**Hand-over note: smoothing plane for schools and home workshops**

The customer supplies tools to school workshops and to a chain of woodworking shops. They want a two-handed bench hand plane for the last pass on a board, with a grip at the front and one at the rear. Their present users sand out torn grain, which takes too long. They expect to sell 20,000 a year.

**What it must do**
- Leave a clean surface on oak, ash and other hardwoods, including boards whose grain reverses.
- Take the replacement blades they already stock: 50 mm wide, 2.2 mm thick, with an 11 mm slot.
- Let the user set the cut with the fingers, in steps of 0.05 mm, from blade withdrawn to 0.5 mm deep.
- Let the user square the cutting edge without tools, by at least 0.5 degrees each way.
- Let the opening ahead of the blade be set anywhere from 0.8 mm to 1.5 mm. A screwdriver is acceptable here.
- Release the blade for sharpening without tools, with no more than 60 N of thumb force to open or close.
- Need only one size of flat screwdriver for everything a user adjusts.

**Limits**
- It must fit a storage bay 280 mm long, 70 mm wide and 150 mm high.
- Mass no more than 2 kg, because pupils use it for a whole lesson.
- Sole flat within 0.05 mm.

**Loads and surroundings**
- A strong user pushes the rear grip with 200 N and presses on the front one with 150 N. The blade must not shift.
- Unheated workshops, sawdust, damp hands, and a wipe with oil at best.

**Cost**
- They sell at the lower end of the market. Our works cost should stay under 70 dollars, packed.

How it is made, and by whom, is open.

# The design

**What the brief comes down to**

The worst cutting load is the full 200 N push arriving at the edge. The blade must stay put under it, yet slide when fingers turn an adjuster. These two needs set the clamp, and the clamp sets most of the rest.

**1. A 48 degree bed, for grain that reverses**

A steeper blade lifts the fibres less ahead of the edge but is harder to push. The common 45 degrees pushes more easily and tears reversing grain sooner. At 55 degrees pupils would tire. I take 48. A chipbreaker behind the edge bends the shaving before it can split ahead. Its nose can be set 0.4 to 3 mm back.

**2. A grey iron body, as narrow as the blade allows**

The width follows from the blade: 50 mm, 2 mm of room each side and two 4 mm cheeks make 62 mm. The length is 245 mm. Filling the bay's 280 x 70 mm would add 29% to the sole's area for no gain in smoothing. Aluminium would be lighter, but the sole would wear faster and the 2 kg limit does not call for it. Iron casts cheaply with its ribs, seats and bosses in one piece. The sole is 4 mm thick and thins to a 1.5 mm lip at the mouth, so the shaving's way out widens.

**3. The mouth closes by moving the bed**

A bed cast into the body is cheapest but fixes the mouth. A sliding toe piece would adjust it, but adds a second sole face that must be ground flush. I put the blade on a separate block, the frog, which slides 1.5 mm on two milled seats.
- The gap at the sole runs from 2.04 to 0.54 mm.
- A 7.95 mm rib on the body runs in an 8 mm groove in the frog. It holds the frog square within about 0.2 degrees.
- Two M6 screws hold it. At 2,000 N each and a friction of 0.15 they resist 2 x 2,000 x 0.15 = 600 N, against 200 N.
- A grooved screw behind the frog moves it by a forked tab. The screw rises 12 degrees, so its drill clears the boss that holds the rear grip. With the grip fitted, a 6 mm screwdriver comes in past its side, at an angle to the screw.

**4. A clamp that holds 200 N and opens with a thumb**

Up the bed, the push gives 200 x cos 48 = 134 N. Friction acts above and below the blades, so a 600 N clamp holds 2 x 600 x 0.15 = 180 N. Oiled faces may give a friction of only 0.1, or 120 N. The yoke then takes the other 14 N, but only with its slack taken up, so the user's instructions must say to end each depth setting clockwise.

A wedge needs a hammer. A thumb screw needs no tool, but clamps differently each time, and the depth adjuster would then drag differently. I use a lever cap with a cam. The cap rocks on an M6 screw 58 mm up the bed and presses near 9 mm and 106 mm, with about 300 N at each. The cam settles on a flat just past its high point. A leaf spring under it keeps the turning cam from dragging the blades. A keyhole lets the cap slide off without moving the screw.

The frog's bed starts 5 mm up the slope, so it supports the iron on both sides of the guide groove where the cap's toe presses.

**5. Depth in steps of 0.05 mm**

An M6 x 1 screw pushing the blade directly would change the cut by 1 x sin 48 = 0.74 mm a turn. A step of 0.05 mm would be 24 degrees of wheel. A yoke with arms of 17 and 10.2 mm brings this to 0.6 x sin 48 = 0.45 mm a turn, or 40 degrees a step. That is 10.5 mm at the rim of a 30 mm wheel. Moving the clamped blade takes 180 N at the yoke's tip and 180 x 10.2 / 17 = 108 N at the wheel. The thread is left-hand, so clockwise deepens the cut.

**6. Squaring the edge**

A lever under the blade swings on a rivet. A 10.6 mm disc on its short arm works in the blade's 11 mm slot. The thumb tab is a separate blanked piece staked into the lever. Both then come from flat strip, which serves the cost aim.

**7. Grips pulled down by rods**

Turned hardwood looks well but needs shaping and varnish, and moves with damp. Moulded phenolic comes out finished, and 20,000 a year pays for the moulds. An M6 rod draws each grip onto the body. A 200 N push at the top of the rear grip, 94 mm above its foot, acts against a 51 mm lever to the rod: 200 x 94 / 51 = 370 N, or 18 MPa on 20 mm2.

**How the pieces are made**

- **Body:** sand cast, milled, drilled and tapped; sole and cheeks ground. Grinding alone leaves the outer top edges of the cheeks sharp enough to cut a pupil's hand, so they then get a 1 mm bevel, and a brush rounds its corners and the other ground edges at toe and heel. The two grip bosses are too thick to feed through the sole, so each has its own riser and a 12 mm top to take it.
- **Frog:** sand cast and milled. Feet and groove are cut in one set-up.
- **Lever cap:** sand cast iron, drilled, milled and plated.
- **Cam lever:** investment cast steel without draft, so the lobe bears across its width.
- **Yoke:** metal injection moulded, then reamed.
- **Iron:** O1 tool steel, blanked, hardened and ground.
- **Chipbreaker, leaf spring, lateral lever, frog tab:** progressive dies. The chipbreaker is also tapped and ground at its nose.
- **Special screws, rivet, disc:** cold headed; the adjusting screw's groove is then turned. **Stud and rods:** cut wire with rolled threads.
- **Wheel and grip nuts:** turned from bar.
- **Bought:** M6 frog screws and washers, M4 tab screw, spring rivet, cam pin, yoke pin.

**Order of assembly**

1. Screw the adjusting screw into the body. Fit rods, grips and nuts.
2. Stake disc and thumb tab into the lateral lever, and rivet the lever to the frog.
3. Screw the tab to the frog. Pin the yoke, hang the wheel in its fork and drive the stud through the wheel, with locking compound.
4. Lower the frog onto its seats with the tab in the screw's groove. Fit washers and screws.
5. Screw chipbreaker to iron and lay the pair on the frog.
6. Pin the cam and rivet the spring to the cap. Place the cap, shut the cam and run the cap screw down to set the clamp.

**Check against the brief**

| Target | Verdict |
|---|---|
| Clean on reversing grain | to be tested |
| Stocked blades | met at the nominal 50 x 2.2 mm with an 11 mm slot; the throat leaves 0.15 mm a side, so the customer must be asked for the blades' width tolerance |
| 0.05 mm steps | met: 40 degrees of wheel |
| Withdrawn to 0.5 mm deep | met: 0.6 mm deep with the chipbreaker 0.4 mm back; 0.4 mm inside the sole with it 3 mm back |
| Edge 0.5 degrees each way | met: about 1.1 at the deepest setting, where the iron's corner meets the throat |
| Mouth 0.8 to 1.5 mm | met: 0.54 to 2.04 mm |
| Thumb force 60 N | estimated at 33 to 47 N; to be tested |
| One screwdriver | met: 1.6 mm slots on every screw and nut the user turns |
| Bay 280 x 70 x 150 mm | met: 245 x 62 x about 135 mm, blade withdrawn |
| 2 kg | estimated at 1.8 kg; to be weighed |
| Sole flat within 0.05 mm | ground; to be measured |
| 200 N and 150 N, blade held | the blade holds against 200 N by the sums above, if oiled only with the yoke's help; both loads to be tested |
| Damp and dust | to be tested; the ground faces are bare iron and need oil |
| 70 dollars | not costed; served by cast iron, strip parts and moulded grips |

**Trade-offs I accept**

- The bed is 3 degrees steeper than common pitch, outside the usual 45 ± 1. It takes more push.
- Reversing the depth wheel takes up an estimated half to two thirds of a turn of slack.
- With the mouth fully open, the throat leaves only 0.15 mm beside the underside of a 50 mm iron. A 50.8 mm one will not fit.
- The body's low seat for the frog has only 1 mm of machining stock, so the casting must be held closely.
- The frog's pocket walls stand close to the screw heads.

design.py (build123d, millimetres) builds the pieces and their assembly, and ends with product, the parts list, where each made piece names the folder of its shop programs. Its other words: bodies: what moves as one, the first standing still; joins: how the copies of a body hold; joints: a tree, each at 0 in the pose drawn; after: joints that move first; holds_by: the pair that keeps a setting, or hand, or load; lifts_off: kept on by its weight, or free to be pulled out; lifted: off the floor for this move; stops: copies that meet at the end of a range; couples: gears, screws, belts and cables; followers: pushed along until they touch; order: each copy with the way it comes from, and how far; show: about six seconds of the product at work; set: formed after fitting; comes_out: pulls right out; pushed: stays until it is moved on; limbs: a latch, tab or flap that bends as part of its piece; yearly: how many are made in a year; spec: the ratings, loads, sizes and flows of such a product; turn: leaves its place by turning. Part 1 of 2:

FILE: design.py
"""No. 4 smoothing bench plane. x runs from toe to heel, and z = 0 is the sole.

Pieces that lie on the frog are drawn with x up its bed and z out of it.
Outlines are lists of corners, (x, y) or (x, y, radius).
"""
from math import asin, cos, degrees, hypot, radians, sin, sqrt, tan

from build123d import *


DRAFT, POCKET_DRAFT, SLIGHT_DRAFT = 1.5, 2, 1
M4, M6, M8 = 4, 6, 8
M4_CLEAR, M6_CLEAR, M6_WIRE = 4.5, 6.6, 5.35
SLOT = SLOT_W, SLOT_DEPTH = 1.6, 1.6  # as in ISO 1207 M6, so that one screwdriver fits
TAP_LEAD = 1.5  # threads end so many pitches from a hole's floor or a screw's head
TAP_CHAMFER = 2.5  # the tap goes so many pitches past the tip of the screw
RIVET_D, PLAY, WASHER_T = 4, 0.1, 1.6
PIN_D, PIN_L, YOKE_BORE = 3, 16, 3.03  # yoke and cam turn on solid pins; the yoke is reamed for its h9 shank

# Body
LENGTH, TOE, HEEL = 245, 4, 227.5
CHEEK_LINE = [(TOE, 10.5), (24, 13), (45, 17), (65, 24), (85, 33), (96, 37.5), (106, 38.5), (118, 36), (132, 29.5),
              (150, 21), (170, 15), (195, 12.5), (HEEL, 10)]
MOUTH_FRONT, MOUTH_REAR, MOUTH_W = 77, 82.5, 53
PAD_H, KNOB_X = 6.5, 24
WIDTH, SOLE_T, CHEEK_T, SOLE_EDGE, CHEEK_EDGE = 62, 4, 4, 0.4, 1
BODY_STOCK, SEAT_STOCK, BED_STOCK = 2.5, 1.5, 2  # cast on for machining
THROAT_T, THROAT_RELIEF = 3, 0.15  # the mouth's sloping rear wall lies just under the bed
MOUTH_R, LIP_T = 2, 1.5  # the sole thins toward the mouth, so the shaving's way out widens
LOW_SEAT, HIGH_SEAT = 3, 22  # heights of the frog's seats
LOW_SEAT_X, LOW_SEAT_W, LOW_SEAT_R = (77.5, 110), 51, 6.5  # the round corners begin behind the guide rib's cast end
HIGH_SEAT_X, HIGH_SEAT_W = (124, 133.5), 41
GUIDE_X, GUIDE_W, GUIDE_H, GUIDE_PLAY = (87.5, 102), 8, 9, 0.05  # this rib in the frog's groove keeps it square
LOW_SEAT_Y = (GUIDE_W - GUIDE_PLAY) / 2, LOW_SEAT_W / 2
FROG_SCREW_X, FROG_SCREW_Y = 118.5, 13.5
FROG_SCREWS = [(FROG_SCREW_X, -FROG_SCREW_Y), (FROG_SCREW_X, FROG_SCREW_Y)]
CROSS_RIB_X, CROSS_RIB_H, KNOB_BOSS_H = 60, 15, 17
PAD_FRONT, TAIL_W, ROD_X, ROD_LEAN, TOTE_BOSS_H = 174, 25, 232, 25, 10.5  # under the tote
PEG_X, PEG_D, PEG_H, PEG_PLAY = 188, 9, 3, 0.8  # keeps the tote from twisting and from sliding back
ENGAGE = 9  # M6 in the body and the grip nuts
HOLE_DEPTH = ENGAGE + TAP_CHAMFER + TAP_LEAD

# Frog
BED_X, BED_ANGLE = 82, 48
FROG_W, FROG_TOP = 49, 120
FROG_TOE, FOOT_END = 5, 100  # the bed runs on past the cap's toe, almost to the iron's bevel
FROG_HALF = [(FROG_TOE, FROG_W / 2, 2), (91, FROG_W / 2), (FROG_TOP, 12, 4)]
FROG_PLATE, FROG_BACK_X, FROG_COVE, FROG_CROWN = 3.3, 133, 48, 1.9
RIB_W, RIB_DEPTH, RIVET_PAD = 16, 11.7, 8.7
TAB_X, TAB_SCREW_Z, TAB_PAD_TOP = 138.5, 32.5, 37.5
STUD_X, STUD_Z, STUD_RISE = 142.3, 43.2, 15
STEP_X, GROOVE_Z, POCKET_Z, POCKET_W, SPOT_W = 109, GUIDE_H + 1.5, 27.5, 13.5, 13
FROG_TRAVEL = 1.5  # forward, closing the mouth from 2 to 0.5
WINDOW_X, WINDOW_W = (80, 104), 6.4  # for the yoke
CHANNEL_X, CHANNEL_W, CHANNEL_R, CHANNEL_DEPTH = 94, 16, 6, 3.2  # for the lateral lever
RECESS_W, RECESS_DEPTH = 20, 3  # for the chipbreaker screw's head
CAP_HOLE, STUD_HOLE, TAB_HOLE = 12, 10.5, 7.6  # depths

IRON_L, IRON_W, IRON_T = 178, 50, 2.2
IRON_HALF = [(0, IRON_W / 2), (145, IRON_W / 2), (IRON_L, 16, 1.5)]
IRON_SLOT_X, IRON_SLOT_W, IRON_EYE, IRON_BEVEL = (43, 157), 11, 16.5, 25
SETBACK, RETRACT, ADVANCE = 1.5, 1.6, 2.4  # chipbreaker's nose from the edge, and the iron's travel

# Chipbreaker
BREAKER_L, BREAKER_T = 115, 2
BREAKER_HALF = [(0, IRON_W / 2), (92, IRON_W / 2), (BREAKER_L, 15.5, 2)]
ARCH_X, ARCH_SLOPE, ARCH_R, BREAKER_BEVEL = 9, 20, 10, 42
ARCH_PEAK = ARCH_X * tan(radians(ARCH_SLOPE))
BREAKER_SIDE = [(0, 0), (ARCH_X, ARCH_PEAK, ARCH_R), (2 * ARCH_X, 0, 8), (BREAKER_L, 0)]
OPENING_X, OPENING_W = (50, 60), 13  # clears the cap screw
BREAKER_WINDOW = (4.1, 14, 1)  # takes the yoke's tip
BREAKER_SCREW_X, BREAKER_SCREW_L, BREAKER_HEAD_D, BREAKER_PITCH = 75, 5, 15, 0.75  # M8 fine, tapped in the strip

# Lever cap, cam and leaf spring
STACK = IRON_T + BREAKER_T
CREST = STACK + ARCH_PEAK - ARCH_R * (1 / cos(radians(ARCH_SLOPE)) - 1)  # where the cap's toe presses
CAP_END, CAP_UNDER, CAP_FACE, CAP_W, CAP_NECK_W = 111, 9.5, 16.7, 49.5, 20
CAP_TOE, CAP_EDGE, CAP_BEVEL = 8.5, 0.8, 30  # a thin toe that seats on the crest, so that no shaving gets under it
CAP_RIM = [(CAP_TOE, CREST - SEAT_STOCK), (12, CREST - SEAT_STOCK), (14, CREST + 0.5, 3), (26, CAP_UNDER, 80), (CAP_END, CAP_UNDER)]
CAP_BACK = [(CAP_END, CAP_FACE), (105, 17.4, 15), (88, CAP_FACE, 200), (28, CAP_FACE, 100), (CAP_TOE, CAP_UNDER + 0.5)]
CAP_HALF = [(CAP_TOE, CAP_W / 2, 1.5), (55, CAP_W / 2), (86, CAP_NECK_W / 2, 70), (CAP_END, CAP_NECK_W / 2, 1)]
CAP_SCREW_X = 58
CAP_SCREW_L, CAP_SCREW_NECK, CAP_HEAD_D, KEYHOLE_D, KEYHOLE_W, KEYHOLE_L = 24.5, 6, 10.5, 12, M6_CLEAR, 11
HEAD_SEAT_D, CAP_DIP = 9.5, 2  # the head's cone draws the cap home, and lets it go when the open cam lets it dip
HEAD_Z = CAP_FACE + (CAP_HEAD_D - HEAD_SEAT_D) / 2
CAM_X, CAM_Z, CAM_W, CAM_BACK, CAM_NOSE = 106, 13, 8, 4, 4.8
CAM_GAP, CAM_GAP_W, CAP_CORNER, CAM_OPEN = 6.7, 8.6, 3, 102  # the cap's fork, whose root stops the open lever
SPRING_RIVET_X = 74
SPRING_T, SPRING_W, SPRING_SEAT, RIVET_SINK = 0.4, 11, 10.6, 0.8
CAP_CHANNELS, CAP_CHANNEL_W = [(66.5, 85, SPRING_SEAT), (78, 96, SPRING_SEAT + 1)], 12.4  # the spring's seat, and room to lift
SPRING_SIDE = [(68, SPRING_SEAT - SPRING_T), (85.5, SPRING_SEAT - SPRING_T, 28), (98.5, STACK, 6), (111, STACK)]
SPRING_HALF = [(SPRING_SIDE[end][0], SPRING_W / 2, 2) for end in (0, -1)]
CAM_SQUEEZE = 0.25  # set by the cap screw; the shut cam springs the cap by this and clamps with about 600 N
CAM_FLAT = CAM_Z - STACK - SPRING_T + CAM_SQUEEZE  # shut, the cam rests on this flat, just past the highest point of its lobe
CAM_SIDE = [(-CAM_NOSE, -CAM_FLAT, 3.7), (5.5, -CAM_FLAT, 1.5), (14, -1.4, 12), (24.5, -1.4, 7), (27.3, -7.2, 0.9),
            (30.1, -6.9, 0.9), (27.5, CAM_BACK, 12.5), (-CAM_NOSE, CAM_BACK, 3.9)]  # a fingernail gets under the tip
CAM_HALF = [(-6, CAM_W / 2), (9, CAM_W / 2, 12), (25, 9.5, 8), (32, 3)]  # widens to a thumb pad

# Depth adjuster, measured along the stud from its boss
STUD_IN, STUD_OUT = 7, 22  # M6 x 1 left-hand, driven home in the frog with thread-locking compound
COLLAR_AT, GROOVE_AT, HUB_AT, RIM_AT, WHEEL_END = 5, 7.7, 15.2, 19.8, 27.3
WHEEL_D, HUB_D, NECK_D, WHEEL_EDGE = 30, 14, 9, 0.6
BANDS, BAND_GROOVE, KNURL_TEETH, KNURL_DEPTH = 3, 1, 78, 0.3
BAND_GROOVES = [RIM_AT + (WHEEL_END - RIM_AT) * k / BANDS for k in range(1, BANDS)]
DISH_D, DISH_DEPTH = 24, 3.5
YOKE_X, YOKE_DEPTH, YOKE_ARM, YOKE_LEAN, YOKE_END_D = 92.5, 7, 17, 13.3, 7.6
YOKE_TIP, YOKE_TIP_D, YOKE_HUB_D = YOKE_DEPTH + IRON_T + BREAKER_T / 2, 4, 8.5
YOKE_W, FORK_W, FORK_GAP, FORK_ROOT = 6, 15.4, 9.4, 12.5  # the fork swings clear of the collar as the wheel is screwed on or off

# Lateral lever, measured from its rivet
LATERAL_X, LATERAL_L, LATERAL_T, LATERAL_KNEE, LATERAL_DROOP = 111.5, 63.5, 1.5, 12, 3
LATERAL_HALF = [(-14.5, 3.6, 3), (-3, 7), (3, 7), (10, 5, 10), (LATERAL_L, 3.5, 1.5)]  # widest at the rivet
LATERAL_SIDE = [(LATERAL_HALF[0][0], 0), (LATERAL_KNEE, 0, 6),
                (LATERAL_L, (LATERAL_KNEE - LATERAL_L) * tan(radians(LATERAL_DROOP)))]
THUMB_X, THUMB_R, TENON_W, THUMB_NOTCH, PIP = 53.5, 9.4, 6, 0.6, (2, 2.4, 1.4)
TENON_HEAD = (3.2, 7, 0.7)  # upset over the lever all round the mortise
RIVET_HEAD_D, RIVET_HEAD_T = 7.6, 1.1
SHOULDER_D, SHOULDER_H = 5.4, LATERAL_T + 2 * PLAY
MORTISE = (TENON_W + 2 * PLAY, LATERAL_T + 2 * PLAY)
DISC_ARM, DISC_D, DISC_T = 9.5, 10.6, 3.4

# Frog adjuster
TAB_T, TAB_W, TAB_TOP = 1.2, 14, 4.2
ADJUSTER_RISE = 12  # drill and tap pass over the tote's boss, and the tab is bent to suit
TAB_KNEE, TAB_LEG, TAB_PRONG, TAB_FORK_W = 8, 9, 4, 7.4
TAB_END = Vector(TAB_KNEE, 0) + Vector(TAB_LEG + TAB_PRONG, 0).rotate(Axis.Z, ADJUSTER_RISE)
TAB_SIDE = [(-TAB_TOP, 0), (TAB_KNEE, 0, 5 * TAB_T), (TAB_END.X, TAB_END.Y)]
TAB_HALF = [(-TAB_TOP, TAB_W / 2, 3), (TAB_END.X, TAB_W / 2, 1)]
ADJUSTER_L, ADJUSTER_HEAD_D, ADJUSTER_HEAD_H = 15, 11, 6.4
ADJUSTER_COLLAR, ADJUSTER_GROOVE, ADJUSTER_NECK = 1.6, 1.5, 7
FROG_SCREW_L, TAB_SCREW_L = 16, 6

# Grips
KNOB_R, KNOB_Z, KNOB_NECK_R, KNOB_COVE, KNOB_FOOT_R = 21, 52, 11, 20, 15
KNOB_SEAT, TOTE_SEAT = 47, 74.5  # from the pad to the nut along each rod
CORE_D, ROD_HOLE_L, ROD_THREAD = 17, 5, 12  # the hollow narrows to the rod's hole, so the nut stands on solid wall
NUT_D, NUT_L, NUT_EDGE, NUT_SEAT_R = 14, 18, 0.5, 1.5
KNOB_ROD_ENDS = (KNOB_BOSS_H - PAD_H - ENGAGE, KNOB_SEAT + ENGAGE)
TOTE_ROD_ENDS = (TOTE_BOSS_H - ENGAGE, TOTE_SEAT + ENGAGE)
TOTE_ROWS = [  # sections from the foot to the horn: front (x, z), back (x, z)
    ((175, 4), (243, -30), 23), ((177, 11), (244, -23), 23), ((184, 14.5), (244.5, -16), 23),
    ((194, 15), (244.5, -8), 23), ((204, 15.5), (244.5, 1), 23), ((210, 18), (244, 10), 23),
    ((210.5, 24), (242.5, 20), 23), ((206.5, 32), (240, 31), 23.5), ((200, 43), (235.5, 43), 24),
    ((193, 55), (229, 55), 24), ((186, 67), (221, 67), 23.5), ((181, 77), (215, 77), 23),
    ((177.5, 84), (216, 84), 23), ((175, 89), (223, 89), 23), ((173, 94), (232, 94), 23),
    ((171, 100), (234.5, 100), 23), ((169, 106), (230, 106), 23)]
TOTE_CROWN, TOTE_CROWN_R = (234, 0, 7), 94  # centre and radius of the domed top

BED = Location((BED_X, 0, 0), (0, -BED_ANGLE, 0))
LEVEL = BED.inverse()  # the sole's axes, seen from the bed
STUD = Location((STUD_X, 0, STUD_Z), (0, 90 - STUD_RISE, 0))
TAB = Location((TAB_X, 0, TAB_SCREW_Z), (0, 90, 0))
TAB_FORK = Location((TAB_KNEE, 0, 0), (0, -ADJUSTER_RISE, 0)) * Pos(TAB_LEG, 0, 0)
ADJUSTER_HOLE = TAB * TAB_FORK * Pos(0, 0, -6)
KNOB_ROD = Pos(KNOB_X, 0, PAD_H)
TOTE_ROD = Location((ROD_X, 0, PAD_H), (0, -ROD_LEAN, 0))
TOTE_HOLE = TOTE_ROD * Pos(0, 0, TOTE_BOSS_H)
BODY_HOLES = [Pos(KNOB_X, 0, KNOB_BOSS_H), TOTE_HOLE, *(Pos(x, y, HIGH_SEAT) for x, y in FROG_SCREWS), ADJUSTER_HOLE]
FROG_HOLES = [(Pos(CAP_SCREW_X, 0, 0), M6, 1, CAP_HOLE), (LEVEL * STUD, M6, 1, STUD_HOLE), (LEVEL * TAB, M4, 0.7, TAB_HOLE)]
YOKE = BED * Location((YOKE_X, 0, -YOKE_DEPTH), (0, BED_ANGLE - YOKE_LEAN, 0))
YOKE_PIN = Location((YOKE_X, -RIB_W / 2, -YOKE_DEPTH), (90, 0, 0))
CAM = BED * Pos(CAM_X, 0, CAM_Z)
CAM_PIN_L = CAP_NECK_W - 2 * (CAM_Z - CAP_UNDER) * tan(radians(DRAFT))
CAM_PIN_ENDS = [Location((CAM_X, side * CAM_PIN_L / 2, CAM_Z), (-90 * side, 0, 0)) for side in (1, -1)]
LATERAL = BED * Pos(LATERAL_X, 0, -CHANNEL_DEPTH)
THUMB = Location((LATERAL_KNEE, 0, 0), (0, LATERAL_DROOP, 0)) * Location((THUMB_X - LATERAL_KNEE, 0, 0), (90, 0, -90))
UP, DOWN = (Align.CENTER, Align.CENTER, Align.MIN), (Align.CENTER, Align.CENTER, Align.MAX)


def mirrored(half):
    """The whole outline of a piece that is symmetric about its x axis."""
    return [(c[0], -c[1], *c[2:]) for c in half] + half[::-1]


def path(corners, close=False):
    radii = [c[2] if len(c) > 2 else 0 for c in corners]
    with BuildLine() as line:
        FilletPolyline([c[:2] for c in corners], radius=radii if close else radii[1:-1], close=close)
    return line.wire()


def outline(corners):
    face = Face(path(corners, close=True))
    return face if face.normal_at().Z > 0 else -face


def span(centres, width):
    """A round-ended slot on the x axis."""
    with BuildSketch() as slot:
        SlotCenterPoint((sum(centres) / 2, 0), (centres[1], 0), width)
    return slot.sketch


def drafted(face, height, angle):
    """A face of the XY plane, drawn out up or down with draft."""
    with BuildPart() as prism:
        extrude(face, height)
        draft(prism.faces().sort_by(Axis.Z)[1:-1], Plane.XY, angle if height > 0 else -angle)
    return prism.part


def turned(profile, slot=None):
    """A round piece about z, with or without a screwdriver slot (width, depth) in its top."""
    with BuildPart() as piece:
        with BuildSketch(Plane.XZ):
            add(outline(profile))
        revolve(axis=Axis.Z)
        if slot:
            with Locations((0, 0, profile[-1][1])):
                Box(20, *slot, align=DOWN, mode=Mode.SUBTRACT)
    return piece.part


def bent(side, thickness, half):
    """Strip whose underside follows the side line, cut to the plan outline."""
    with BuildPart() as strip:
        with BuildSketch(Plane.XZ):
            with BuildLine():
                add(path(side))
                offset(amount=thickness, side=Side.LEFT)
            make_face()
        extrude(amount=WIDTH, both=True)
        extrude(outline(mirrored(half)), amount=20, both=True, mode=Mode.INTERSECT)
    return strip.part


def screw(d, length, head_d, head_h, edge):
    """The profile of a screw whose head bears on z = 0."""
    return [(0, -length), (d / 2 - 0.5, -length), (d / 2, 0.5 - length), (d / 2, 0, 0.2), (head_d / 2, 0, 0.3),
            (head_d / 2, head_h, edge), (0, head_h)]


def rod(start, end, thread=None):
    """The profile of wire with M6 rolled on its whole length, or on so much of each end."""
    shank = [(M6 / 2, start + thread), (M6_WIRE / 2, start + thread), (M6_WIRE / 2, end - thread), (M6 / 2, end - thread)] if thread else []
    return [(0, start), (2.5, start), (M6 / 2, start + 0.5), *shank, (M6 / 2, end - 0.5), (2.5, end), (0, end)]


def rod_threads(start, end):
    return [(M6, 1, start, start + ROD_THREAD), (M6, 1, end - ROD_THREAD, end)]


def on_bed(x, z):
    """A point of the side view, in the bed's axes."""
    point = (LEVEL * Pos(x, 0, z)).position
    return point.X, point.Z


BREAKER_SCREW = screw(M8, BREAKER_SCREW_L, BREAKER_HEAD_D, 2.6, 0.6)
CAP_SCREW = [(0, -CAP_SCREW_L), (M6 / 2 - 0.5, -CAP_SCREW_L), (M6 / 2, 0.5 - CAP_SCREW_L), (M6 / 2, (M6 - CAP_HEAD_D) / 2, 0.4),
             (CAP_HEAD_D / 2, 0, 0.3), (CAP_HEAD_D / 2, 2, 1.7), (0, 2)]  # its raised countersunk head passes the iron's slot
ADJUSTER = screw(M6, ADJUSTER_L, ADJUSTER_HEAD_D, ADJUSTER_HEAD_H, 0.6)
DISC = [(RIVET_D / 2, LATERAL_T), (DISC_D / 2, LATERAL_T, 0.3), (DISC_D / 2, LATERAL_T + DISC_T, 0.3), (0, LATERAL_T + DISC_T)]
PIVOT = [(RIVET_D / 2, 0), (SHOULDER_D / 2, 0), (SHOULDER_D / 2, SHOULDER_H), (RIVET_HEAD_D / 2, SHOULDER_H),
         (RIVET_HEAD_D / 2, SHOULDER_H + RIVET_HEAD_T, 0.6), (0, SHOULDER_H + RIVET_HEAD_T)]

def body_casting():
    outer, inner, tall = WIDTH / 2 + BODY_STOCK, WIDTH / 2 - CHEEK_T, 45
    with BuildPart() as casting:
        # sole with a round toe and a tail
        with BuildSketch(Plane.XY.offset(-BODY_STOCK)) as plan:
            with BuildLine():
                ThreePointArc((TOE, inner), (0, 0), (TOE, -inner))
                Polyline((TOE, -inner), (TOE, -outer), (HEEL, -outer), (HEEL, outer), (TOE, outer), (TOE, inner))
            make_face()
            add(span((HEEL - TAIL_W, LENGTH - TAIL_W / 2), TAIL_W))
            fillet(plan.vertices().filter_by(lambda v: abs(v.X - HEEL) < 0.01 and abs(v.Y) < inner), 4)
        extrude(amount=tall, taper=SLIGHT_DRAFT)
        # cheeks
        with BuildSketch(Plane.XZ) as side:
            with BuildLine():
                Spline(CHEEK_LINE)
                Polyline(CHEEK_LINE[-1], (HEEL + 1, SOLE_T), (LENGTH + 1, SOLE_T), (LENGTH + 1, -5), (-1, -5),
                         (-1, SOLE_T), (TOE - 1, SOLE_T), CHEEK_LINE[0])
            make_face()
            fillet(side.vertices().sort_by(Axis.Y)[-2:], 2)
        extrude(amount=WIDTH, both=True, mode=Mode.INTERSECT)
        with BuildSketch(Plane.ZY):
            add(outline(mirrored([(SOLE_T, inner, 2), (SOLE_T + tall, inner + tall * tan(radians(DRAFT)))])))
        extrude(amount=LENGTH, both=True, mode=Mode.SUBTRACT)
        # trough at the mouth
        for z, front, rear, width in ((LIP_T, 0, 4, MOUTH_W - 3), (2 * SOLE_T - LIP_T, -8, 10, MOUTH_W + 0.5)):
            with BuildSketch(Plane.XY.offset(z)):
                add(outline(mirrored([(MOUTH_FRONT + x, width / 2, 1.5) for x in (front, rear)])))
        loft(mode=Mode.SUBTRACT)
        # guide rib, sloping with the bed, and the frog's high seat
        for rise in (0, GUIDE_H - SOLE_T):
            lean = rise * tan(radians(POCKET_DRAFT))
            ends = GUIDE_X[0] + rise / tan(radians(BED_ANGLE)), GUIDE_X[1] - lean
            with BuildSketch(Plane.XY.offset(SOLE_T + rise)):
                add(outline(mirrored([(x, GUIDE_W / 2 + SEAT_STOCK - lean, 1.5) for x in ends])))
        loft()
        fillet(casting.edges(Select.LAST).group_by(Axis.Z)[0], 1)
        high = mirrored([(HIGH_SEAT_X[0], FROG_SCREW_Y - 7, 3), (FROG_SCREW_X - 7, FROG_SCREW_Y - 7, 6.5),
                         (FROG_SCREW_X - 7, HIGH_SEAT_W / 2, 6.5), (HIGH_SEAT_X[1], HIGH_SEAT_W / 2, 3)])
        add(Pos(0, 0, SOLE_T) * drafted(outline(high), HIGH_SEAT + SEAT_STOCK - SOLE_T, POCKET_DRAFT))
        fillet(casting.edges(Select.LAST).group_by(Axis.Z)[0], 2)
        # cross ribs
        with BuildSketch(Plane.XZ):
            with Locations((CROSS_RIB_X, 0), (sum(HIGH_SEAT_X) / 2, 0)):
                add(outline(mirrored([(1, 6), (SOLE_T, 6), (SOLE_T, 2.6, 3), (CROSS_RIB_H, 2, 1.8)])), rotation=90)
        extrude(amount=inner + 1, both=True)
        # knob pad and boss
        with Locations((KNOB_X, 0, 0)):
            add(turned([(0, SOLE_T), (KNOB_FOOT_R + 4, SOLE_T), (KNOB_FOOT_R + 1.5, PAD_H, 1.5), (CORE_D / 2 - 2, PAD_H, 2),
                        (CORE_D / 2 - 2.5, KNOB_BOSS_H, 1), (0, KNOB_BOSS_H)]))
        # tote pad, peg and leaning boss
        with BuildSketch(Plane.XY.offset(-BODY_STOCK)):
            add(span((PAD_FRONT + TAIL_W / 2, LENGTH - TAIL_W / 2), TAIL_W))
        extrude(amount=BODY_STOCK + PAD_H, taper=SLIGHT_DRAFT)
        add(peg())
        fillet(casting.edges(Select.LAST).sort_by(Axis.Z)[0], 1)
        with BuildSketch(Plane(Pos(ROD_X - 2.5, 0, PAD_H))):
            Circle(CORE_D / 2 - 1.2)
        with BuildSketch(Plane(TOTE_HOLE)):
            Circle(M6)
        loft()
        fillet(casting.edges(Select.LAST).sort_by(Axis.Z)[0], 0.8)
    return casting.part


def peg(play=0):
    return Pos(PEG_X, 0, PAD_H) * Solid.make_cone(PEG_D / 2 + play, (PEG_D - PEG_H + play) / 2, PEG_H + play)


def cheek_bevels():
    """Cutters for the cheeks' ground top edges: the space above the cheek line, drawn outward and down at 45 degrees."""
    with BuildSketch(Plane.XZ) as above:
        with BuildLine():
            Spline(CHEEK_LINE)
            Polyline(CHEEK_LINE[-1], (HEEL, 45), (TOE, 45), CHEEK_LINE[0])
        make_face()
    space = above.sketch.faces()[0]
    return [Solid.extrude(Pos(0, side * (WIDTH / 2 - 2 * CHEEK_EDGE), CHEEK_EDGE) * space,
                          (0, side * 4 * CHEEK_EDGE, -4 * CHEEK_EDGE)) for side in (-1, 1)]


def make_body():
    with BuildPart() as body:
        add(body_casting())
        Box(3 * LENGTH, WIDTH, 50, align=UP, mode=Mode.INTERSECT)  # ground sole and cheeks
        chamfer(body.edges().group_by(Axis.Z)[0].sort_by(SortBy.LENGTH)[-2:], SOLE_EDGE)
        add(cheek_bevels(), mode=Mode.SUBTRACT)  # grinding leaves these edges sharp
        with BuildSketch(Plane.XY.offset(LOW_SEAT)):  # milled seats; the low one leaves the guide rib standing
            with Locations([(sum(LOW_SEAT_X) / 2, side * sum(LOW_SEAT_Y) / 2) for side in (-1, 1)]):
                RectangleRounded(LOW_SEAT_X[1] - LOW_SEAT_X[0], LOW_SEAT_Y[1] - LOW_SEAT_Y[0], LOW_SEAT_R)
        extrude(amount=GUIDE_H, mode=Mode.SUBTRACT)
        with Locations((HIGH_SEAT_X[0] - 1, 0, HIGH_SEAT)):
            Box(24, HIGH_SEAT_W + 2, 5, align=UP, mode=Mode.SUBTRACT)
        with BuildSketch():
            add(outline(mirrored([(x, MOUTH_W / 2, MOUTH_R) for x in (MOUTH_FRONT, MOUTH_REAR)])))
        extrude(amount=10, mode=Mode.SUBTRACT)
        with BuildSketch(Plane(BED * Plane.YZ.location)):
            with Locations((0, THROAT_T / 2 - THROAT_RELIEF)):
                SlotCenterToCenter(MOUTH_W - 2 * MOUTH_R, THROAT_T)
        extrude(amount=10, mode=Mode.SUBTRACT)
        with Locations(BODY_HOLES):
            Hole(M6 / 2, HOLE_DEPTH)
    return body.part


def frog_casting():
    """The frog as the pattern leaves it; its screw pockets are cored."""
    boss_low, boss_high = (on_bed(STUD_X + (STUD_Z - z) * tan(radians(STUD_RISE)), z) for z in (TAB_PAD_TOP + 0.7, 48))
    pad_x = TAB_X + SEAT_STOCK
    knee = (FROG_BACK_X - BED_X - FROG_PLATE * sin(radians(BED_ANGLE))) / cos(radians(BED_ANGLE))
    back = [(FROG_TOP + 1, -FROG_PLATE), (knee, -FROG_PLATE, FROG_COVE), on_bed(FROG_BACK_X, 0)]
    with BuildPart() as casting:
        # middle section: tab pad, stud boss, yoke ears and rivet pad
        with BuildSketch(Plane.XZ):
            add(outline([(0, BED_STOCK), on_bed(BED_X, 0), on_bed(pad_x, 0), on_bed(pad_x, TAB_PAD_TOP + 0.5), (*boss_low, 1),
                         (boss_high[0], -RIB_DEPTH, 2), (104, -RIB_DEPTH, 5), (107, -RIVET_PAD, 1.5),
                         (FROG_TOP - 0.3, -RIVET_PAD, 2.5), (FROG_TOP + 0.5, BED_STOCK)]))
        extrude(amount=WIDTH, both=True)
        add(Pos(0, 0, BED_STOCK) * drafted(outline(mirrored(FROG_HALF)), -36, DRAFT), mode=Mode.INTERSECT)
        # hollow flanks leave a rib on a crowned back
        with BuildSketch(Plane.YZ.offset(back[0][0])):
            with Locations((0, -FROG_PLATE)):
                add(outline([(FROG_W / 2 + 1, 0), (RIB_W / 2 + 0.1, -FROG_CROWN, 2), (RIB_W / 2 - 0.5, -16), (FROG_W / 2 + 1, -16)]))
            mirror(about=Plane.YZ)
        sweep(path=Plane.XZ * path(back), mode=Mode.SUBTRACT)
        # room for the wheel's collar
        add(LEVEL * STUD * turned([(0, 0.3), (HUB_D / 2 + 1, 0.3, 1.5), (HUB_D / 2 + 1, 10), (0, 10)]), mode=Mode.SUBTRACT)
        # stepped underside
        with BuildSketch(Plane(LEVEL * Plane.XZ.location)):
            add(outline([(70, -30), (170, -30), (170, HIGH_SEAT - SEAT_STOCK), (STEP_X + 0.5, HIGH_SEAT - SEAT_STOCK, 3),
                         (FOOT_END, LOW_SEAT - SEAT_STOCK), (70, LOW_SEAT - SEAT_STOCK)]))
        extrude(amount=WIDTH, both=True, mode=Mode.SUBTRACT)
    return casting.part


def frog_pockets():
    """Sink the heads of the frog screws below the bed."""
    with BuildPart() as pocket:
        add(drafted(span((-25, FROG_TRAVEL), POCKET_W), 30, -POCKET_DRAFT))
        fillet(pocket.edges().group_by(Axis.Z)[0], 1)
    return [LEVEL * Pos(x, y, POCKET_Z + SEAT_STOCK) * pocket.part for x, y in FROG_SCREWS]


def make_frog():
    with BuildPart() as frog:
        add(frog_casting())
        add(frog_pockets(), mode=Mode.SUBTRACT)
        split(bisect_by=Plane.XY, keep=Keep.BOTTOM)  # milled bed
        with BuildSketch(Plane(LEVEL * Plane.XZ.location)):  # milled feet and tab pad
            add(outline([(70, 0), (150, 0), (150, TAB_PAD_TOP), (TAB_X, TAB_PAD_TOP), (TAB_X, HIGH_SEAT), (STEP_X, HIGH_SEAT),
                         (STEP_X, LOW_SEAT), (70, LOW_SEAT)]))
        extrude(amount=WIDTH, both=True, mode=Mode.SUBTRACT)
        with Locations(LEVEL * Pos(STEP_X, 0, GROOVE_Z)):  # groove for the guide rib
            Box(STEP_X - BED_X, GUIDE_W, GROOVE_Z, align=(Align.MAX, Align.CENTER, Align.MAX), mode=Mode.SUBTRACT)
        for z, length, width in ((HIGH_SEAT, M6, M6_CLEAR), (POCKET_Z, SPOT_W, SPOT_W)):  # slots that stop the frog, washer seats
            with BuildSketch(Plane(LEVEL).offset(z)):
                with Locations([(x + FROG_TRAVEL / 2, y) for x, y in FROG_SCREWS]):
                    SlotOverall(length + FROG_TRAVEL, width)
            extrude(amount=10, mode=Mode.SUBTRACT)
        with BuildSketch():  # recess, whose ends stop the blade
            with Locations((BREAKER_SCREW_X + (RETRACT - ADVANCE) / 2, 0)):
                RectangleRounded(BREAKER_HEAD_D + RETRACT + ADVANCE, RECESS_W, BREAKER_HEAD_D / 2)
        extrude(amount=-RECESS_DEPTH, mode=Mode.SUBTRACT)
        with BuildSketch():
            add(outline(mirrored([(CHANNEL_X, CHANNEL_W / 2, CHANNEL_R), (FROG_TOP + 1, CHANNEL_W / 2)])))
        extrude(amount=-CHANNEL_DEPTH, mode=Mode.SUBTRACT)
        with BuildSketch():
            with Locations((sum(WINDOW_X) / 2, 0)):
                SlotOverall(WINDOW_X[1] - WINDOW_X[0], WINDOW_W)
        extrude(amount=-RIB_DEPTH - 1, mode=Mode.SUBTRACT)
        with Locations((LATERAL_X, 0, 0)):
            Hole((RIVET_D + PLAY) / 2)
        with Locations(YOKE_PIN):
            Hole(PIN_D / 2)
        for place, d, _, depth in FROG_HOLES:
            with Locations(place):
                Hole(d / 2, depth)
    return frog.part


def make_frog_tab():
    with BuildPart() as tab:
        add(bent(TAB_SIDE, TAB_T, TAB_HALF))
        Hole(M4_CLEAR / 2)
        with BuildSketch(Plane(TAB_FORK)):
            add(span((-0.3, 2 * TAB_PRONG), TAB_FORK_W))
        extrude(amount=2 * TAB_T, both=True, mode=Mode.SUBTRACT)
    return tab.part


def make_adjusting_screw():
    with BuildPart() as adjuster:
        add(turned(ADJUSTER, SLOT))
        with BuildSketch(Plane.XY.offset(ADJUSTER_COLLAR)):
            Circle(ADJUSTER_HEAD_D)
            Circle(ADJUSTER_NECK / 2, mode=Mode.SUBTRACT)
        extrude(amount=ADJUSTER_GROOVE, mode=Mode.SUBTRACT)
    return adjuster.part


def make_iron():
    with BuildPart() as iron:
        with BuildSketch():
            add(outline(mirrored(IRON_HALF)))
            add(span(IRON_SLOT_X, IRON_SLOT_W), mode=Mode.SUBTRACT)
            with Locations((IRON_SLOT_X[0], 0)):
                Circle(IRON_EYE / 2, mode=Mode.SUBTRACT)
        extrude(amount=IRON_T)
        split(bisect_by=Plane(Location((0, 0, IRON_T), (0, IRON_BEVEL, 0))))
    return iron.part


def make_chipbreaker():
    with BuildPart() as breaker:
        add(bent(BREAKER_SIDE, BREAKER_T, BREAKER_HALF))
        with BuildSketch():
            add(span(OPENING_X, OPENING_W))
            with Locations((BREAKER_SCREW_X, 0)):
                Circle(M8 / 2)
            with Locations((YOKE_X, 0)):
                RectangleRounded(*BREAKER_WINDOW)
        extrude(amount=BREAKER_T, mode=Mode.SUBTRACT)
        split(bisect_by=Plane(Rot(0, -BREAKER_BEVEL, 0)), keep=Keep.BOTTOM)
    return breaker.part


def make_chipbreaker_screw():
    return turned(BREAKER_SCREW, SLOT)


def make_cap_screw():
    return turned(CAP_SCREW, SLOT)


def cap_casting():
    """The lever cap as the pattern leaves it, parted at its underside, with stock above and below its toe."""
    with BuildPart() as casting:
        for height in (10, -5):
            add(Pos(0, 0, CAP_UNDER) * drafted(outline(mirrored(CAP_HALF)), height, DRAFT))
        with BuildSketch(Plane.XZ):
            add(outline(CAP_RIM + CAP_BACK))
        extrude(amount=WIDTH, both=True, mode=Mode.INTERSECT)
    return casting.part


def make_lever_cap():
    with BuildPart() as cap:
        add(cap_casting())
        split(bisect_by=Plane.XY.offset(CREST))  # the toe's milled land and ground bevel
        split(bisect_by=Plane(Location((CAP_TOE, 0, CREST + CAP_EDGE), (0, -CAP_BEVEL, 0))), keep=Keep.BOTTOM)
        for x, d, sink in ((CAP_SCREW_X, KEYHOLE_W, HEAD_SEAT_D), (SPRING_RIVET_X, RIVET_D + PLAY, RIVET_D + 2 * RIVET_SINK)):
            with Locations((x, 0, CAP_FACE)):
                CounterSinkHole(d / 2, sink / 2, counter_sink_angle=90)
        with Locations(CAM_PIN_ENDS):
            CounterSinkHole((PIN_D + PLAY) / 2, PIN_D / 2 + RIVET_SINK, counter_sink_angle=90)
        with BuildSketch():  # keyhole and fork
            add(span((CAP_SCREW_X - KEYHOLE_L, CAP_SCREW_X), KEYHOLE_W))
            with Locations((CAP_SCREW_X - KEYHOLE_L, 0)):
                Circle(KEYHOLE_D / 2)
            add(outline(mirrored([(CAM_X - CAM_GAP, CAM_GAP_W / 2, CAP_CORNER), (CAP_END + 2, CAM_GAP_W / 2)])))
        extrude(amount=20, mode=Mode.SUBTRACT)
        for *ends, roof in CAP_CHANNELS:
            extrude(outline(mirrored([(x, CAP_CHANNEL_W / 2, CAP_CORNER) for x in ends])), amount=roof, mode=Mode.SUBTRACT)
    return cap.part


def make_cam_lever(drilled=True):
    with BuildPart() as cam:
        with BuildSketch(Plane.XZ):
            add(outline(CAM_SIDE))
        extrude(amount=10, both=True)
        extrude(outline(mirrored(CAM_HALF)), amount=20, both=True, mode=Mode.INTERSECT)
        if drilled:
            with Locations(Plane.XZ):
                Hole((PIN_D + PLAY) / 2)
    return cam.part


def make_cam_pin():
    """Countersunk rivet, peened and dressed flush with both ears of the cap"""
    r, head = PIN_D / 2, PIN_D / 2 + RIVET_SINK
    return turned([(0, -CAM_PIN_L), (head, -CAM_PIN_L), (r, RIVET_SINK - CAM_PIN_L), (r, -RIVET_SINK), (head, 0), (0, 0)])


def make_leaf_spring():
    with BuildPart() as spring:
        add(bent(SPRING_SIDE, SPRING_T, SPRING_HALF))
        with Locations((SPRING_RIVET_X, 0, 0)):
            Hole(RIVET_D / 2 + PLAY)
    return spring.part


def make_spring_rivet():
    """DIN 660 rivet, its tail peened flush in the cap's countersink."""
    r, grip = RIVET_D / 2, CAP_FACE - SPRING_SEAT + SPRING_T
    return turned([(0, -2.4), (3.5, -2.4, 2.3), (3.5, 0), (r, 0), (r, grip - RIVET_SINK), (r + RIVET_SINK, grip), (0, grip)])


def make_depth_stud():
    return turned(rod(-STUD_IN, STUD_OUT), SLOT)

def make_depth_wheel():
    with BuildPart() as wheel:
        add(turned([(M6 / 2, COLLAR_AT), (HUB_D / 2, COLLAR_AT, WHEEL_EDGE), (HUB_D / 2, GROOVE_AT, WHEEL_EDGE),
                    (NECK_D / 2, GROOVE_AT), (NECK_D / 2, HUB_AT), (HUB_D / 2, HUB_AT, WHEEL_EDGE), (HUB_D / 2, RIM_AT, WHEEL_EDGE),
                    (WHEEL_D / 2, RIM_AT, WHEEL_EDGE), (WHEEL_D / 2, WHEEL_END, WHEEL_EDGE), (M6 / 2, WHEEL_END)]))
        with Locations((0, 0, WHEEL_END)):
            Hole(DISH_D / 2, DISH_DEPTH)
        with Locations([(0, 0, z) for z in BAND_GROOVES]):
            Torus(WHEEL_D / 2, BAND_GROOVE / 2, mode=Mode.SUBTRACT)
        with BuildSketch(Plane.XY.offset(RIM_AT)):  # straight knurl
            with PolarLocations(WHEEL_D / 2 + PLAY, KNURL_TEETH):
                RegularPolygon(KNURL_DEPTH + PLAY, 4)
        extrude(amount=WHEEL_END - RIM_AT, mode=Mode.SUBTRACT)
    return wheel.part


def fork_gap():
    """The room between the yoke's prongs, for the wheel's neck."""
    with BuildPart() as gap:
        with BuildSketch(Plane.ZY):
            add(outline(mirrored([(-FORK_ROOT, FORK_GAP / 2, 4.2), (-FORK_ROOT - 40, FORK_GAP / 2 + 40 * tan(radians(POCKET_DRAFT)))])))
        extrude(amount=YOKE_END_D, both=True)
    return gap.part


def make_yoke(drilled=True):
    with BuildSketch() as side:
        Circle(YOKE_HUB_D / 2)
        add(outline([(-2, 0), (-1.4, -YOKE_ARM), (1.7, -YOKE_ARM), (2.2, -11, 5), (4, -6, 5), (4, 0)]))
        with Locations((0, -YOKE_ARM)):
            Circle(YOKE_END_D / 2)
        with Locations(Rot(0, 0, BED_ANGLE - YOKE_LEAN)):  # the round tip stands square to the bed
            add(outline([(-2.8, 0), (2.8, 0), (1.4, YOKE_TIP), (-1.4, YOKE_TIP)]))
            with Locations((0, YOKE_TIP)):
                Circle(YOKE_TIP_D / 2)
    with BuildPart() as yoke:
        add(Plane.XZ * drafted(side.sketch, FORK_W / 2 + 1, DRAFT))  # draft crowns the tip, so the blade can swing
        mirror(about=Plane.XZ)
        with BuildSketch(Plane.ZY):
            add(outline(mirrored([(-25, FORK_W / 2), (-FORK_ROOT, FORK_W / 2, 3), (-10.3, YOKE_W / 2, 1), (15, YOKE_W / 2)])))
        extrude(amount=20, both=True, mode=Mode.INTERSECT)
        add(fork_gap(), mode=Mode.SUBTRACT)
        if drilled:
            with Locations(Plane.XZ):
                Hole(YOKE_BORE / 2)
    return yoke.part


def make_lateral_lever():
    with BuildPart() as lever:
        add(bent(LATERAL_SIDE, LATERAL_T, LATERAL_HALF))
        Hole(SHOULDER_D / 2 + PLAY)
        with Locations(Location((-DISC_ARM, 0, 0), (180, 0, 0))):
            CounterSinkHole((RIVET_D + PLAY) / 2, RIVET_D / 2 + RIVET_SINK, counter_sink_angle=90)
        with Locations(THUMB):
            Box(10, *MORTISE, mode=Mode.SUBTRACT)
    return lever.part


def thumb_half(tenon):
    """The tab, notched beside a tenon of that length."""
    return [(-tenon, TENON_W / 2), (THUMB_NOTCH + 0.4, TENON_W / 2, 0.4), (0, TENON_W / 2 + 2 * THUMB_NOTCH), (0, THUMB_R),
            (THUMB_R, THUMB_R, THUMB_R - PLAY)]


def make_thumb_tab():
    """Staking swells the tenon until it fills the mortise, and spreads its end to a head with a pip."""
    with BuildPart() as tab:
        with Locations(Location((-LATERAL_T, 0, 0), (0, -90, 0))):
            for size, edge in ((TENON_HEAD, 0.4), (PIP, 0.5)):
                Box(*size, align=UP)
                fillet(tab.edges().group_by(Axis.X)[0], edge)
            Box(*MORTISE[::-1], LATERAL_T, align=DOWN)
        extrude(outline(mirrored(thumb_half(LATERAL_T))), amount=LATERAL_T / 2, both=True)
    return tab.part


def make_lateral_disc():
    """Its spigot is peened flush under the lever."""
    return turned([(0, 0), (RIVET_D / 2 + RIVET_SINK, 0), (RIVET_D / 2, RIVET_SINK), *DISC])


def make_lateral_rivet():
    """Shouldered, so that the lever stays free when the tail is peened behind the frog."""
    back = CHANNEL_DEPTH - RIVET_PAD
    return turned([(0, back - RIVET_HEAD_T), (RIVET_HEAD_D / 2, back - RIVET_HEAD_T, 1), (RIVET_HEAD_D / 2, back), (RIVET_D / 2, back), *PIVOT])


def grip_cores(seat):
    """The bores of a grip about its rod: a hollow from below, and from above the nut's seat with the rod's hole."""
    roof = seat - ROD_HOLE_L
    return [turned([(0, -8), (CORE_D / 2 + 1, -8), (M6_CLEAR / 2 + 0.2, roof), (0, roof)]),
            turned([(0, roof), (M6_CLEAR / 2, roof), (M6_CLEAR / 2 + 0.1, seat), (NUT_D / 2 + 0.15, seat, NUT_SEAT_R),
                    (NUT_D / 2 + 1, seat + 50), (0, seat + 50)])]


def make_knob():
    ball = Vector(0, KNOB_Z - PAD_H)
    cove = Vector(KNOB_NECK_R + KNOB_COVE, ball.Y - sqrt((KNOB_R + KNOB_COVE) ** 2 - (KNOB_NECK_R + KNOB_COVE) ** 2))
    top, blend, neck = (0, ball.Y + KNOB_R), ball + (cove - ball).normalized() * KNOB_R, (KNOB_NECK_R, cove.Y)
    with BuildPart() as knob:
        with BuildSketch(Plane.XZ):
            with BuildLine():
                Polyline((KNOB_FOOT_R, 0), (0, 0), top)
                TangentArc(top, blend, tangent=(1, 0))
                TangentArc(neck, blend, tangent=(0, 1))
                TangentArc(neck, (KNOB_FOOT_R, 0), tangent=(0, -1))
            make_face()
        revolve(axis=Axis.Z)
        add(grip_cores(KNOB_SEAT), mode=Mode.SUBTRACT)
    return knob.part


def tote_cores():
    """From below the hollow, with room for the body's boss and peg; from above the nut's seat."""
    hollow, seat = (TOTE_ROD * core for core in grip_cores(TOTE_SEAT))
    boss = Pos(ROD_X - 4.5, 0, PAD_H) * Solid.make_cone(M6 + 1.2, M6, 6)
    return [hollow + boss, Pos(PEG_PLAY / 2, 0, 0) * peg(PEG_PLAY), seat]


def make_tote():
    with BuildPart() as tote:
        for (x0, z0), (x1, z1), thickness in TOTE_ROWS:
            with BuildSketch(Plane(((x0 + x1) / 2, 0, (z0 + z1) / 2), x_dir=(x1 - x0, 0, z1 - z0), z_dir=(z0 - z1, 0, x1 - x0))):
                SlotOverall(hypot(x1 - x0, z1 - z0), thickness)
        loft()
        split(bisect_by=Plane.XY.offset(PAD_H))
        with Locations(TOTE_CROWN):
            Sphere(TOTE_CROWN_R, rotation=(90, 0, 0), mode=Mode.INTERSECT)
        fillet(tote.faces().filter_by(GeomType.SPHERE).edges(), 2)
        add(tote_cores(), mode=Mode.SUBTRACT)
    return tote.part


def make_knob_rod():
    return turned(rod(*KNOB_ROD_ENDS, ROD_THREAD))


def make_tote_rod():
    return turned(rod(*TOTE_ROD_ENDS, ROD_THREAD))


def make_grip_nut():
    return turned([(0, HOLE_DEPTH), (M6 / 2, HOLE_DEPTH), (M6 / 2, 0), (NUT_D / 2, 0, NUT_SEAT_R), (NUT_D / 2, NUT_L, NUT_EDGE), (0, NUT_L)], SLOT)


def make_frog_screw():
    """ISO 1207 M6."""
    return turned(screw(M6, FROG_SCREW_L, 10, 3.9, 0.6), SLOT)


def make_tab_screw():
    """ISO 1580 M4."""
    return turned(screw(M4, TAB_SCREW_L, 8, 2.4, 1.2), slot=(1.2, 1))


def make_washer():
    """ISO 7089 M6."""
    return turned([(3.2, 0), (6, 0), (6, WASHER_T), (3.2, WASHER_T)])


def make_pivot_pin():
    """Solid pin, grooved along its last quarter, which grips in the frog's near ear; the grooves are left off"""
    r = PIN_D / 2
    return turned([(0, -PIN_L), (r - 0.3, -PIN_L), (r, 0.6 - PIN_L), (r, 0, 0.3), (0, 0)])


if __name__ == "__main__":
    frog_screw, washer, nut = make_frog_screw(), make_washer(), make_grip_nut()
    assembly = Compound(children=[
        Location() * make_body(),  # Body-1
        BED * make_frog(),  # Frog-1
        *[Pos(x, y, POCKET_Z) * washer for x, y in FROG_SCREWS],  # Washer
        *[Pos(x, y, POCKET_Z + WASHER_T) * frog_screw for x, y in FROG_SCREWS],  # Frog screw
        TAB * make_frog_tab(),  # Frog tab-1
        TAB * Pos(0, 0, TAB_T) * make_tab_screw(),  # Tab screw-1
        TAB * TAB_FORK * Pos(0, 0, (TAB_T - ADJUSTER_GROOVE) / 2 - ADJUSTER_COLLAR) * make_adjusting_screw(),  # Adjusting screw-1
        STUD * make_depth_stud(),  # Depth stud-1
        STUD * make_depth_wheel(),  # Depth wheel-1
        YOKE * make_yoke(),  # Yoke-1
        BED * YOKE_PIN * make_pivot_pin(),  # Pivot pin-1
        LATERAL * make_lateral_lever(),  # Lateral lever-1
        LATERAL * make_lateral_rivet(),  # Lateral rivet-1
        LATERAL * Pos(-DISC_ARM, 0, 0) * make_lateral_disc(),  # Lateral disc-1
        LATERAL * THUMB * make_thumb_tab(),  # Thumb tab-1
        BED * Pos(-SETBACK, 0, 0) * make_iron(),  # Iron-1
        BED * Pos(0, 0, IRON_T) * make_chipbreaker(),  # Chipbreaker-1
        BED * Location((BREAKER_SCREW_X, 0, 0), (180, 0, 0)) * make_chipbreaker_screw(),  # Chipbreaker screw-1
        BED * Pos(CAP_SCREW_X, 0, HEAD_Z) * make_cap_screw(),  # Cap screw-1
        BED * make_lever_cap(),  # Lever cap-1
        BED * make_leaf_spring(),  # Leaf spring-1
        BED * Pos(SPRING_RIVET_X, 0, SPRING_SEAT - SPRING_T) * make_spring_rivet(),  # Spring rivet-1
        CAM * make_cam_lever(),  # Cam lever-1
        BED * CAM_PIN_ENDS[0] * make_cam_pin(),  # Cam pin-1
        KNOB_ROD * make_knob(),  # Knob-1
        KNOB_ROD * make_knob_rod(),  # Knob rod-1
        KNOB_ROD * Pos(0, 0, KNOB_SEAT) * nut,  # Grip nut-1
        Location() * make_tote(),  # Tote-1
        TOTE_ROD * make_tote_rod(),  # Tote rod-1
        TOTE_ROD * Pos(0, 0, TOTE_SEAT) * nut,  # Grip nut-2
    ])


def point(place, *offset):
    return list((place * Pos(*offset)).position)


def way(place, *direction):
    return list((place * Pos(*direction)).position - place.position)


def thread(male, d, pitch, start, end, place=Location()):
    return {"male": male, "d": d, "pitch": pitch, "from": point(place, 0, 0, start), "to": point(place, 0, 0, end)}


def made(name, material, finish, **more):
    return {name: {"folder": name.lower().replace(" ", "_"), "material": material, "finish": finish, **more}}


UP_BED, OFF_BED, UNDER_BED = way(BED, 1, 0, 0), way(BED, 0, 0, 1), way(BED, 0, 0, -1)
OFF_STUD, OFF_ROD, OFF_ADJUSTER = (way(place, 0, 0, 1) for place in (STUD, TOTE_ROD, ADJUSTER_HOLE))
YOKE_SWING = [degrees(asin(travel / YOKE_TIP)) for travel in (-ADVANCE - PLAY, RETRACT + PLAY)]
WHEEL_TRAVEL = [YOKE_ARM * sin(radians(swing)) for swing in YOKE_SWING]
DISC_THROW = (CHANNEL_W - DISC_D) / 2
LATERAL_SWING, BLADE_SWING = (degrees(asin(DISC_THROW / arm)) for arm in (DISC_ARM, LATERAL_X - DISC_ARM - ARCH_X))
CAP_TRAVEL = KEYHOLE_L + 2
SPRING_ROOT = SPRING_RIVET_X + RIVET_D + 1
SLACKENED = {"near frog screw": 90, "far frog screw": 90}
UNCLAMPED = {"cam": CAM_OPEN, "cap.turn": CAP_DIP}
WIRE, STRIP = "cold-heading steel C10C", "structural steel S355"

product = {
    "name": "No. 4 smoothing bench plane",
    "yearly": 20000,
    "pieces": {
        # sole and cheeks are bare ground iron and the rest is painted; seats and the frog's bed are masked
        **made("Body", "cast iron", "ground steel", inside="black paint",
               threads=[thread(False, M6, 1, 0, TAP_LEAD - HOLE_DEPTH, place) for place in BODY_HOLES]),
        **made("Frog", "cast iron", "black paint",
               threads=[thread(False, d, pitch, 0, TAP_LEAD * pitch - depth, place) for place, d, pitch, depth in FROG_HOLES]),
        **made("Frog tab", "spring steel", "steel"),
        **made("Adjusting screw", WIRE, "nickel", threads=[thread(True, M6, 1, -ADJUSTER_L, -TAP_LEAD)]),
        # the stud, its hole in the frog and the wheel have left-hand threads, listed here without their hand
        **made("Depth stud", WIRE, "blackened steel", threads=[thread(True, M6, 1, -STUD_IN, STUD_OUT)]),
        **made("Depth wheel", "free-cutting steel 11SMnPb30", "chrome", threads=[thread(False, M6, 1, COLLAR_AT, WHEEL_END - DISH_DEPTH)]),
        **made("Yoke", "alloy steel 42CrMo4", "steel"),
        **made("Lateral lever", STRIP, "zinc steel"),
        **made("Thumb tab", STRIP, "zinc steel", set=True),
        **made("Lateral disc", WIRE, "zinc steel", set=True),
        **made("Lateral rivet", WIRE, "blackened steel", set=True),
        **made("Iron", "tool steel O1", "ground steel"),
        **made("Chipbreaker", "steel C45", "steel", threads=[thread(False, M8, BREAKER_PITCH, 0, BREAKER_T, Pos(BREAKER_SCREW_X, 0, 0))]),
        **made("Chipbreaker screw", WIRE, "blackened steel", threads=[thread(True, M8, BREAKER_PITCH, -BREAKER_SCREW_L, -TAP_LEAD)]),
        **made("Cap screw", WIRE, "nickel", threads=[thread(True, M6, 1, -CAP_SCREW_L, -CAP_SCREW_NECK)]),
        **made("Lever cap", "cast iron", "chrome"),
        **made("Cam lever", "cast steel", "chrome"),
        **made("Leaf spring", "spring steel", "steel", flexible=True),
        **made("Knob", "bakelite", "#3f2a26 plastic"),
        **made("Tote", "bakelite", "#3f2a26 plastic"),
        **made("Knob rod", WIRE, "zinc steel", threads=[thread(True, *end) for end in rod_threads(*KNOB_ROD_ENDS)]),
        **made("Tote rod", WIRE, "zinc steel", threads=[thread(True, *end) for end in rod_threads(*TOTE_ROD_ENDS)]),
        **made("Grip nut", "brass C360", "brass", threads=[thread(False, M6, 1, 0, HOLE_DEPTH - TAP_LEAD)]),
        "Frog screw": {"bought": "slotted cheese head screw ISO 1207 M6x16", "material": "steel", "finish": "zinc steel",
                       "threads": [thread(True, M6, 1, 0, -FROG_SCREW_L)]},
        "Tab screw": {"bought": "slotted pan head screw ISO 1580 M4x6", "material": "steel", "finish": "zinc steel",
                      "threads": [thread(True, M4, 0.7, 0, -TAB_SCREW_L)]},
        "Spring rivet": {"bought": "round head solid rivet DIN 660 4x8", "material": "steel", "finish": "blackened steel", "set": True},
        "Washer": {"bought": "ISO7089 M6"},
        "Cam pin": {"bought": "countersunk solid rivet 3x22", "material": "steel", "finish": "chrome", "set": True},
        "Pivot pin": {"bought": "quarter-length grooved pin 3x16", "material": "steel", "finish": "blackened steel"},
    },
    "bodies": {
        "frame": ["Body-1"],
        "near screw": ["Frog screw-1"],
        "far screw": ["Frog screw-2"],
        "adjuster": ["Adjusting screw-1"],
        "frog": ["Frog-1", "Frog tab-1", "Tab screw-1", "Depth stud-1", "Pivot pin-1", "Lateral rivet-1"],
        "cap screw": ["Cap screw-1"],
        "wheel": ["Depth wheel-1"],
        "yoke": ["Yoke-1"],
        # off the plane, with its screw slack, the iron slides along its slot to set the chipbreaker and take up wear
        "blade": ["Iron-1", "Chipbreaker-1", "Chipbreaker screw-1"],
        "lateral": ["Lateral lever-1", "Lateral disc-1", "Thumb tab-1"],
        "cap": ["Lever cap-1", "Leaf spring-1", "Spring rivet-1", "Cam pin-1"],
        "cam": ["Cam lever-1"],
    },
    "joins": [
        ["Depth stud-1", "Frog-1", "glue"],  # screwed in, with thread-locking compound in the hole
        ["Pivot pin-1", "Frog-1", "press"],
        ["Cam pin-1", "Lever cap-1", "stake"],
        ["Lateral rivet-1", "Frog-1", "stake"],
        ["Lateral disc-1", "Lateral lever-1", "stake"],
        ["Thumb tab-1", "Lateral lever-1", "stake"],
        ["Spring rivet-1", "Lever cap-1", "stake"],
    ],
